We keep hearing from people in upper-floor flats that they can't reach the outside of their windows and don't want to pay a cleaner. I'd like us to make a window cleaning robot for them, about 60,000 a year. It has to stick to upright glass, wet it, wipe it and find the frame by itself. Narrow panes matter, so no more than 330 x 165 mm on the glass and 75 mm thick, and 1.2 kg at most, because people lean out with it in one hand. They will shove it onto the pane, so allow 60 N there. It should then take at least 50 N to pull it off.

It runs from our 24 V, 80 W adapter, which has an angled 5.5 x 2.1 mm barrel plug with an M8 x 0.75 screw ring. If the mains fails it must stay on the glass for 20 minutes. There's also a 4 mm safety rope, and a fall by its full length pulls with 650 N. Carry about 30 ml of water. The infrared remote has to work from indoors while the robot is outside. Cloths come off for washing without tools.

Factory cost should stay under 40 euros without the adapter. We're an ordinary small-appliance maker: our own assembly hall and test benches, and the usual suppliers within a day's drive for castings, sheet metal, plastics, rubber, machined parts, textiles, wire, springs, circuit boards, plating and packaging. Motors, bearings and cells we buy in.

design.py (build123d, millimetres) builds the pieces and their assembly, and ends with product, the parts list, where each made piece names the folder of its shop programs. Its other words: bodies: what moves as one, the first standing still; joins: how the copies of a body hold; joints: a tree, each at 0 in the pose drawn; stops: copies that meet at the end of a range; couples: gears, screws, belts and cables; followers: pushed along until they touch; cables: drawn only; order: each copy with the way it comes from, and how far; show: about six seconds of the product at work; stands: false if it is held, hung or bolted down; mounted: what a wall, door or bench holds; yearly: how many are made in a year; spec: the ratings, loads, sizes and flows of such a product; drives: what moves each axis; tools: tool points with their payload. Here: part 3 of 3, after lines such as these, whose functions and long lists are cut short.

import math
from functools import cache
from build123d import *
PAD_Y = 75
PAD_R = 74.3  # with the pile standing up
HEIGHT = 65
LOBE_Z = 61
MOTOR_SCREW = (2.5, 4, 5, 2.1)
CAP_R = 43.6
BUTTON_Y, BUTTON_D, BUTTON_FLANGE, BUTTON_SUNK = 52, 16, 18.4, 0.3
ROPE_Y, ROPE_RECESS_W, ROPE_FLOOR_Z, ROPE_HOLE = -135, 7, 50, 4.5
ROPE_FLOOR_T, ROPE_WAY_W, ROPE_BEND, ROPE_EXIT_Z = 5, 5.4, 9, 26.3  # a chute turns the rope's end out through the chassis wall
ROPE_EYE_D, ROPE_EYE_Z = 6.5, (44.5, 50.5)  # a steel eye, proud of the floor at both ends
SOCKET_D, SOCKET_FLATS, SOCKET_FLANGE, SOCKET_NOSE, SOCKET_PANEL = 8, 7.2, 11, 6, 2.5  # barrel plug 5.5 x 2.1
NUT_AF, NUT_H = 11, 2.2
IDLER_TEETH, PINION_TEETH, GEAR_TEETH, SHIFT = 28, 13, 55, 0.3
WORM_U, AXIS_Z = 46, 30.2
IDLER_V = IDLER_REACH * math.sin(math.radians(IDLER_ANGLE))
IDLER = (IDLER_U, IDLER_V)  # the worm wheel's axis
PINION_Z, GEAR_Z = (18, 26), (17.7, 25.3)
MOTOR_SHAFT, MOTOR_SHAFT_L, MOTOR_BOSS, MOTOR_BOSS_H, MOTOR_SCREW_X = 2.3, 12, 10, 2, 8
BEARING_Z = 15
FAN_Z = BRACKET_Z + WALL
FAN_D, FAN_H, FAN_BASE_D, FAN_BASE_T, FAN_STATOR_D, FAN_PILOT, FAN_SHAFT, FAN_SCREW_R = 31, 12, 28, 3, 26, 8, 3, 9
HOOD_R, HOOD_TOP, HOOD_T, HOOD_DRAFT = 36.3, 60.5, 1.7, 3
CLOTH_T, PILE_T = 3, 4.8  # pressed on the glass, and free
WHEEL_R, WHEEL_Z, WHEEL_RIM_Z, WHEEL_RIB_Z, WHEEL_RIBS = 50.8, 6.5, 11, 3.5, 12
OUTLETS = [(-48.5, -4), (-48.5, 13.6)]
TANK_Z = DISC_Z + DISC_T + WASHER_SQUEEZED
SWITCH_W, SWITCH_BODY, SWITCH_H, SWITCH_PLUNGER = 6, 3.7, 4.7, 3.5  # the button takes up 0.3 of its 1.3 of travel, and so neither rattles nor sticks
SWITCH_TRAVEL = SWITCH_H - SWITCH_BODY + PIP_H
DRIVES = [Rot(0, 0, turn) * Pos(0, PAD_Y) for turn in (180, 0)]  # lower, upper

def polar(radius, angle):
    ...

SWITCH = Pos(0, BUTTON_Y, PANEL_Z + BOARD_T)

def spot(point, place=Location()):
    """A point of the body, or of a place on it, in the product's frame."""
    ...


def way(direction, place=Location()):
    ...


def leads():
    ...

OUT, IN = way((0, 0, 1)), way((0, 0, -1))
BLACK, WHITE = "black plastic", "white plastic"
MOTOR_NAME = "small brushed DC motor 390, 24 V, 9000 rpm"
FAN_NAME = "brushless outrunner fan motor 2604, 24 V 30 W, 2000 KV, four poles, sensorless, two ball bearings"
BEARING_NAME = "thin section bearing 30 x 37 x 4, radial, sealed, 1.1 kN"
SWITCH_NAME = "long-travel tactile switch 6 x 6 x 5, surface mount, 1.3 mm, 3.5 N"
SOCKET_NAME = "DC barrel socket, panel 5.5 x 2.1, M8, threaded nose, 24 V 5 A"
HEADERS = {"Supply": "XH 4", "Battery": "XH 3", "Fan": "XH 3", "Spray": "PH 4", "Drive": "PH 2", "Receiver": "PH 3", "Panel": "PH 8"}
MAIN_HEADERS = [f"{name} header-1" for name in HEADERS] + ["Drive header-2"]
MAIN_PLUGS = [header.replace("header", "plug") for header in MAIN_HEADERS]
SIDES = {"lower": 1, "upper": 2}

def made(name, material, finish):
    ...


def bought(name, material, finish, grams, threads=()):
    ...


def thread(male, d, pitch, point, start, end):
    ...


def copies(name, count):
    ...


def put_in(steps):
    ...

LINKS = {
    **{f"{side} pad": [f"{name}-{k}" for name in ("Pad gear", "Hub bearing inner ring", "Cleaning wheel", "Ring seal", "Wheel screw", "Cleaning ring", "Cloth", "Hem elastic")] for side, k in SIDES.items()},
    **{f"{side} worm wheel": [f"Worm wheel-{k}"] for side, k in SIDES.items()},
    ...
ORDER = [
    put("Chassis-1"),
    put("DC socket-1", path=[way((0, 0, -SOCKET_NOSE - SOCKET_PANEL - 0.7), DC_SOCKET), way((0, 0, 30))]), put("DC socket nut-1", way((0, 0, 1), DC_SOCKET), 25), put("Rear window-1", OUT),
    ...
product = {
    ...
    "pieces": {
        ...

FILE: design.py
        **made("Pad gear", "acetal (POM)", WHITE), **made("Worm wheel", "PA6", "#e6dfc8 plastic"), **made("Worm", "free-cutting steel 11SMnPb30", "steel"),
        **made("Motor plate", "galvanised steel DX51D", "zinc steel"), **made("Bearing retainer", "galvanised steel DX51D", "zinc steel"),
        **made("Cleaning wheel", "ABS", BLACK), **made("Cleaning ring", "PP", BLACK),
        **made("Cloth", "fabric", "#9a9a9a fabric"),  # a microfibre knit, drawn over a former and sewn to its elastic there
        **made("Fan bracket", "PA6-GF30", BLACK), **made("Impeller", "PA6-GF30", "grey plastic"), **made("Impeller shroud", "PA6-GF30", "grey plastic"), **made("Exhaust hood", "ABS", BLACK),
        **made("Water tank", "ABS", "light grey plastic"), **made("Tank lid", "ABS", "light grey plastic"), **made("Filler plug", "silicone", "white rubber"),
        **made("Wick", "felt", "white felt"), **made("Atomiser gasket", "silicone", "white rubber"),
        **made("Main board", "FR4", "green"), **made("Button board", "FR4", "green"), **made("Receiver board", "FR4", "green"),
        "Drive motor": bought(MOTOR_NAME, "steel", "zinc steel", 98, [thread(False, MOTOR_SCREW[0], 0.45, (x, 0), 0, -3) for x in (-MOTOR_SCREW_X, MOTOR_SCREW_X)]),
        "Drive motor shaft": bought(MOTOR_NAME, "steel", "steel", 0.48),
        "Fan motor stator": bought(FAN_NAME, "copper on silicon steel, aluminium base", "copper", 21, [thread(False, MOTOR_SCREW[0], 0.45, polar(FAN_SCREW_R, 120 * k), 0, FAN_BASE_T) for k in range(3)]),
        "Fan motor rotor": bought(FAN_NAME, "steel", "zinc steel", 16),
        "Hub bearing outer ring": bought(BEARING_NAME, "bearing steel", "ground steel", 3.9),
        "Hub bearing inner ring": bought(BEARING_NAME, "bearing steel", "ground steel", 3.4),
        "Hub bearing balls": bought(BEARING_NAME, "steel balls in a steel cage", "steel", 1),
        "Hub seal": bought("rotary shaft seal 22 x 28 x 4, type G, NBR", "rubber NBR", "black rubber", 1.7),
        **{f"Worm bearing {part} ring": {"bought": "BEARING 623"} for part in ("inner", "outer")},
        "Worm clip": {"bought": "DIN6799 1.9"},
        "Worm wheel pin": {"bought": "ISO2338 4x24"},
        "Hem elastic": bought("braided elastic 5 x 1, sewn to a ring of 220", "rubber in polyester braid", "grey rubber", 1),
        "Atomiser": bought("ultrasonic mesh atomiser disc 16 mm, 108 kHz, 1.5 W", "stainless steel 304", "steel", 0.7),
        "Battery": bought("lithium-ion battery pack 4S 14500, 14.4 V 0.7 Ah at 1.5 A, with protection board and thermistor", "cells in a PVC sleeve", "#1560d0 plastic", 80),
        "DC socket": bought(SOCKET_NAME, "brass, nickel-plated", "nickel", 3.5, [thread(True, SOCKET_D, 0.75, (0, 0), -SOCKET_PANEL, SOCKET_NOSE)]),
        "DC socket nut": bought("panel nut M8 x 0.75", "brass, nickel-plated", "nickel", 1, [thread(False, SOCKET_D, 0.75, (0, 0), 0, NUT_H)]),
        "Switch body": bought(SWITCH_NAME, "pa6", BLACK, 0.25),
        "Switch plunger": bought(SWITCH_NAME, "pom", "grey plastic", 0.025),
        **{f"{name} header": bought(f"JST {size}-pin header, tinned brass pins", "PA66", WHITE, 0.4) for name, size in HEADERS.items()},
        **{f"{name} plug": bought(f"JST {size}-pin plug with crimp contacts", "PA66", WHITE, 0.3) for name, size in HEADERS.items()},
        "Panel side header": bought("JST PH 8-pin side-entry header, tinned brass pins", "PA66", WHITE, 0.6),
        **{f"{name} screw": {"bought": "TAPPING 2.9x9.5"} for name in ("Shell", "Cover", "Wheel", "Bracket", "Tank")},
        **{f"{name} screw": {"bought": "TAPPING 2.2x6.5"} for name in ("Retainer", "Hood", "Main board", "Button board", "Receiver board")},
        **{f"{name} screw": {"bought": "ISO7045 M2.5x4"} for name in ("Motor", "Fan motor")},  # bought with a locking patch on the thread
    },
    "bodies": {**LINKS, "body": [copy for copy in put_in(ORDER) if not any(copy in link for link in LINKS.values())]},
    "joins": [
        ["Cap-1", "Top shell-1", "snap"], ["Rope eye-1", "Top shell-1", "press"], ["Infrared window-1", "Top shell-1", "glue"], ["Rear window-1", "Chassis-1", "glue"],
        *[[guide, "Top shell-1", "glue"] for guide in copies("Light guide", 3)],
        *[join for k in SIDES.values() for join in (
            [f"Hub bearing outer ring-{k}", "Chassis-1", "press"], [f"Hub bearing inner ring-{k}", f"Pad gear-{k}", "press"], [f"Worm wheel pin-{k}", "Chassis-1", "press"],
            [f"Hub seal-{k}", "Inner cover-1", "press"], [f"Channel lid-{k}", "Inner cover-1", "weld"], [f"Worm-{k}", f"Drive motor shaft-{k}", "press"],
            [f"Worm bearing inner ring-{k}", f"Worm-{k}", "glue"], [f"Ring seal-{k}", f"Cleaning wheel-{k}", "glue"], [f"Cleaning ring-{k}", f"Cleaning wheel-{k}", "snap"], [f"Hem elastic-{k}", f"Cloth-{k}", "sew"])],
        ["Duct gasket-1", "Inner cover-1", "glue"],
        ["Impeller hub-1", "Fan motor rotor-1", "glue"], ["Impeller-1", "Impeller hub-1", "overmould"], ["Impeller shroud-1", "Impeller-1", "weld"], ["Fan gasket-1", "Fan bracket-1", "glue"],
        ["Tank lid-1", "Water tank-1", "weld"], ["Filler seal-1", "Tank lid-1", "glue"], ["Filler plug-1", "Tank lid-1", "press"],
        ["Battery tape-1", "Channel lid-1", "glue"], ["Battery-1", "Battery tape-1", "glue"], ["Sensor seal-1", "Main board-1", "glue"],  # the foams are self-adhesive
        ["Switch body-1", "Button board-1", "solder"], ["Panel side header-1", "Button board-1", "solder"], ["Receiver header-2", "Receiver board-1", "solder"],
        *[[header, "Main board-1", "solder"] for header in MAIN_HEADERS],
        *[[plug, header, "press"] for plug, header in zip(MAIN_PLUGS + ["Receiver plug-2", "Panel plug-2"], MAIN_HEADERS + ["Receiver header-2", "Panel side header-1"])],  # held by their contacts and detents
    ],
    "joints": [
        {"name": "lower pad", "type": "hinge", "on": "lower pad", "moves": "body", "at": spot((0, -PAD_Y, BEARING_Z)), "axis": IN},
        {"name": "upper pad", "type": "hinge", "on": "body", "moves": "upper pad", "at": spot((0, PAD_Y, BEARING_Z)), "axis": OUT},
        *[{"name": f"{side} worm wheel", "type": "hinge", "on": "body", "moves": f"{side} worm wheel", "at": spot((*IDLER, PINION_Z[1]), DRIVES[k - 1]), "axis": OUT} for side, k in SIDES.items()],
        *[{"name": f"{side} worm", "type": "hinge", "on": "body", "moves": f"{side} worm", "at": spot((WORM_U, IDLER_V, AXIS_Z), DRIVES[k - 1]), "axis": way((0, 1, 0), DRIVES[k - 1])} for side, k in SIDES.items()],
        {"name": "fan", "type": "hinge", "on": "body", "moves": "fan", "at": spot((0, 0, FAN_Z)), "axis": OUT},
        {"name": "button", "type": "slide", "on": "body", "moves": "button", "at": spot((0, BUTTON_Y, LOBE_Z)), "axis": IN, "range": [0, SWITCH_TRAVEL]},
        {"name": "switch", "type": "slide", "on": "body", "moves": "switch", "at": spot((0, 0, SWITCH_H), SWITCH), "axis": IN, "range": [0, SWITCH_TRAVEL]},
    ],
    "stops": [{"joint": "button", "at": 0, "between": ["Button-1", "Top shell-1"]}, {"joint": "button", "at": SWITCH_TRAVEL, "between": ["Button-1", "Switch body-1"]}],
    "followers": [{"joint": "switch", "between": ["Switch plunger-1", "Button-1"], "toward": -1}],
    "couples": [couple for side, k in SIDES.items() for couple in (
        {"follows": f"{side} worm wheel", "drive": f"{side} pad", "ratio": -GEAR_TEETH / PINION_TEETH, "between": [f"Worm wheel-{k}", f"Pad gear-{k}"]},
        {"follows": f"{side} worm", "drive": f"{side} worm wheel", "ratio": -IDLER_TEETH, "between": [f"Worm-{k}", f"Worm wheel-{k}"]})],
    "drives": [
        # 28 x 55 / 13 = 118:1 at 59% efficiency: 17 mN m at the motor (0.8 A) give the rated torque, and the current limit of 1.1 A the peak.
        # Wiping takes 0.7 to 1.1 N m, at 68 to 64 rpm. At rest the bridge shorts the motor, which brakes the worm.
        *[{"joint": f"{side} pad", "by": [f"Drive motor-{k}", f"Drive motor shaft-{k}"], "rated": 1.2, "peak": 1.75, "speed": 420, "brake": False} for side, k in SIDES.items()],
        # The fan's driver gives 2 A rms in each phase, and 3 A at most. 22,000 rpm give 2,800 Pa and 59 N, at 2.7 l/s and 20 W;
        # they need 12 V, so the pack keeps the full suction until it is nearly empty.
        {"joint": "fan", "by": ["Fan motor stator-1", "Fan motor rotor-1"], "rated": 0.0115, "peak": 0.017, "speed": 150000, "brake": False},
    ],
    "tools": [{"on": "Water tank-1", "at": spot((*OUTLETS[1], TANK_Z)), "payload_kg": 0.03}],
    # Rails: +24V, 3.3 A from the adapter by the DC socket and the Supply lead (J1), fused; VBAT, 14.4 V 1.5 A from the pack by the Battery lead (J2), charged by U8 at 0.25 A;
    #   VM, the higher of the two through diodes, for all drivers; +3V3, 0.1 A from the converter U2, for the controller U1 and the sensors.
    #   The most that is drawn at once: fan 0.87 A, both drives at their limit 2.2 A, spray 0.13 A, logic 0.02 A, in all 3.2 A. The charger waits while the robot walks,
    #   and on the pack only the fan runs.
    # Lower and upper drive motor, limited to 1.1 A: bridges U3 and U4 with shunts that sense the frame, Drive leads (J4, J5). No brakes, no encoders.
    # Fan motor, 20 W: sensorless three-phase driver U5, Fan lead (J3). Two atomisers: bridge U6 with a shunt, and a coil each, Spray lead (J6).
    # Button (it also stops the travel), three lamps, red lamp and front receiver: inputs and outputs of U1, Panel lead (J7). Rear receiver: U1, Receiver lead (J8).
    # Gyroscope U7, pressure sensor U9 and the sounder are on the main board. No emergency stop: a stopped fan would drop the robot.
    "cables": leads(),
    "order": ORDER,
    "show": [
        {"move": {"button": SWITCH_TRAVEL}, "seconds": 0.3}, {"move": {"button": 0}, "light": True, "seconds": 0.3},
        {"move": {"fan": 1440}, "seconds": 0.8},
        {"move": {"fan": 3600, "lower pad": 40, "upper pad": -300}, "seconds": 1.2},
        {"move": {"fan": 7560, "lower pad": -40, "upper pad": 300}, "seconds": 2.2},
        {"move": {"fan": 9720, "lower pad": 0, "upper pad": 0}, "seconds": 1.2},
    ],
    "stands": False,
    "mounted": ["Cloth-1"],  # suction holds both pads to the window, and they take turns as the pivot
    # The size is over the standing pile; the hours are those of an aged battery, with only the fan running.
    "spec": {"size": [HEIGHT + PILE_T - CLOTH_T, 2 * PAD_R, 2 * (PAD_Y + PAD_R)], "grams": 980, "volts": 24, "watts": 80, "run_hours": 0.38,
             "flows": [{"of": "air", "bar": 0.03, "in": spot((6, 6, WHEEL_Z), drive), "out": spot((CAP_R - 1, 10, HOOD_TOP - 5)), "bore": 4} for drive in DRIVES],
             "loads": [{"on": "Top shell-1", "newtons": 650, "way": way((0, -1, 0)), "at": spot((0, ROPE_Y - ROPE_EYE_D / 2, ROPE_FLOOR_Z - ROPE_FLOOR_T / 2))}]},  # a fall by the whole length of the rope
}
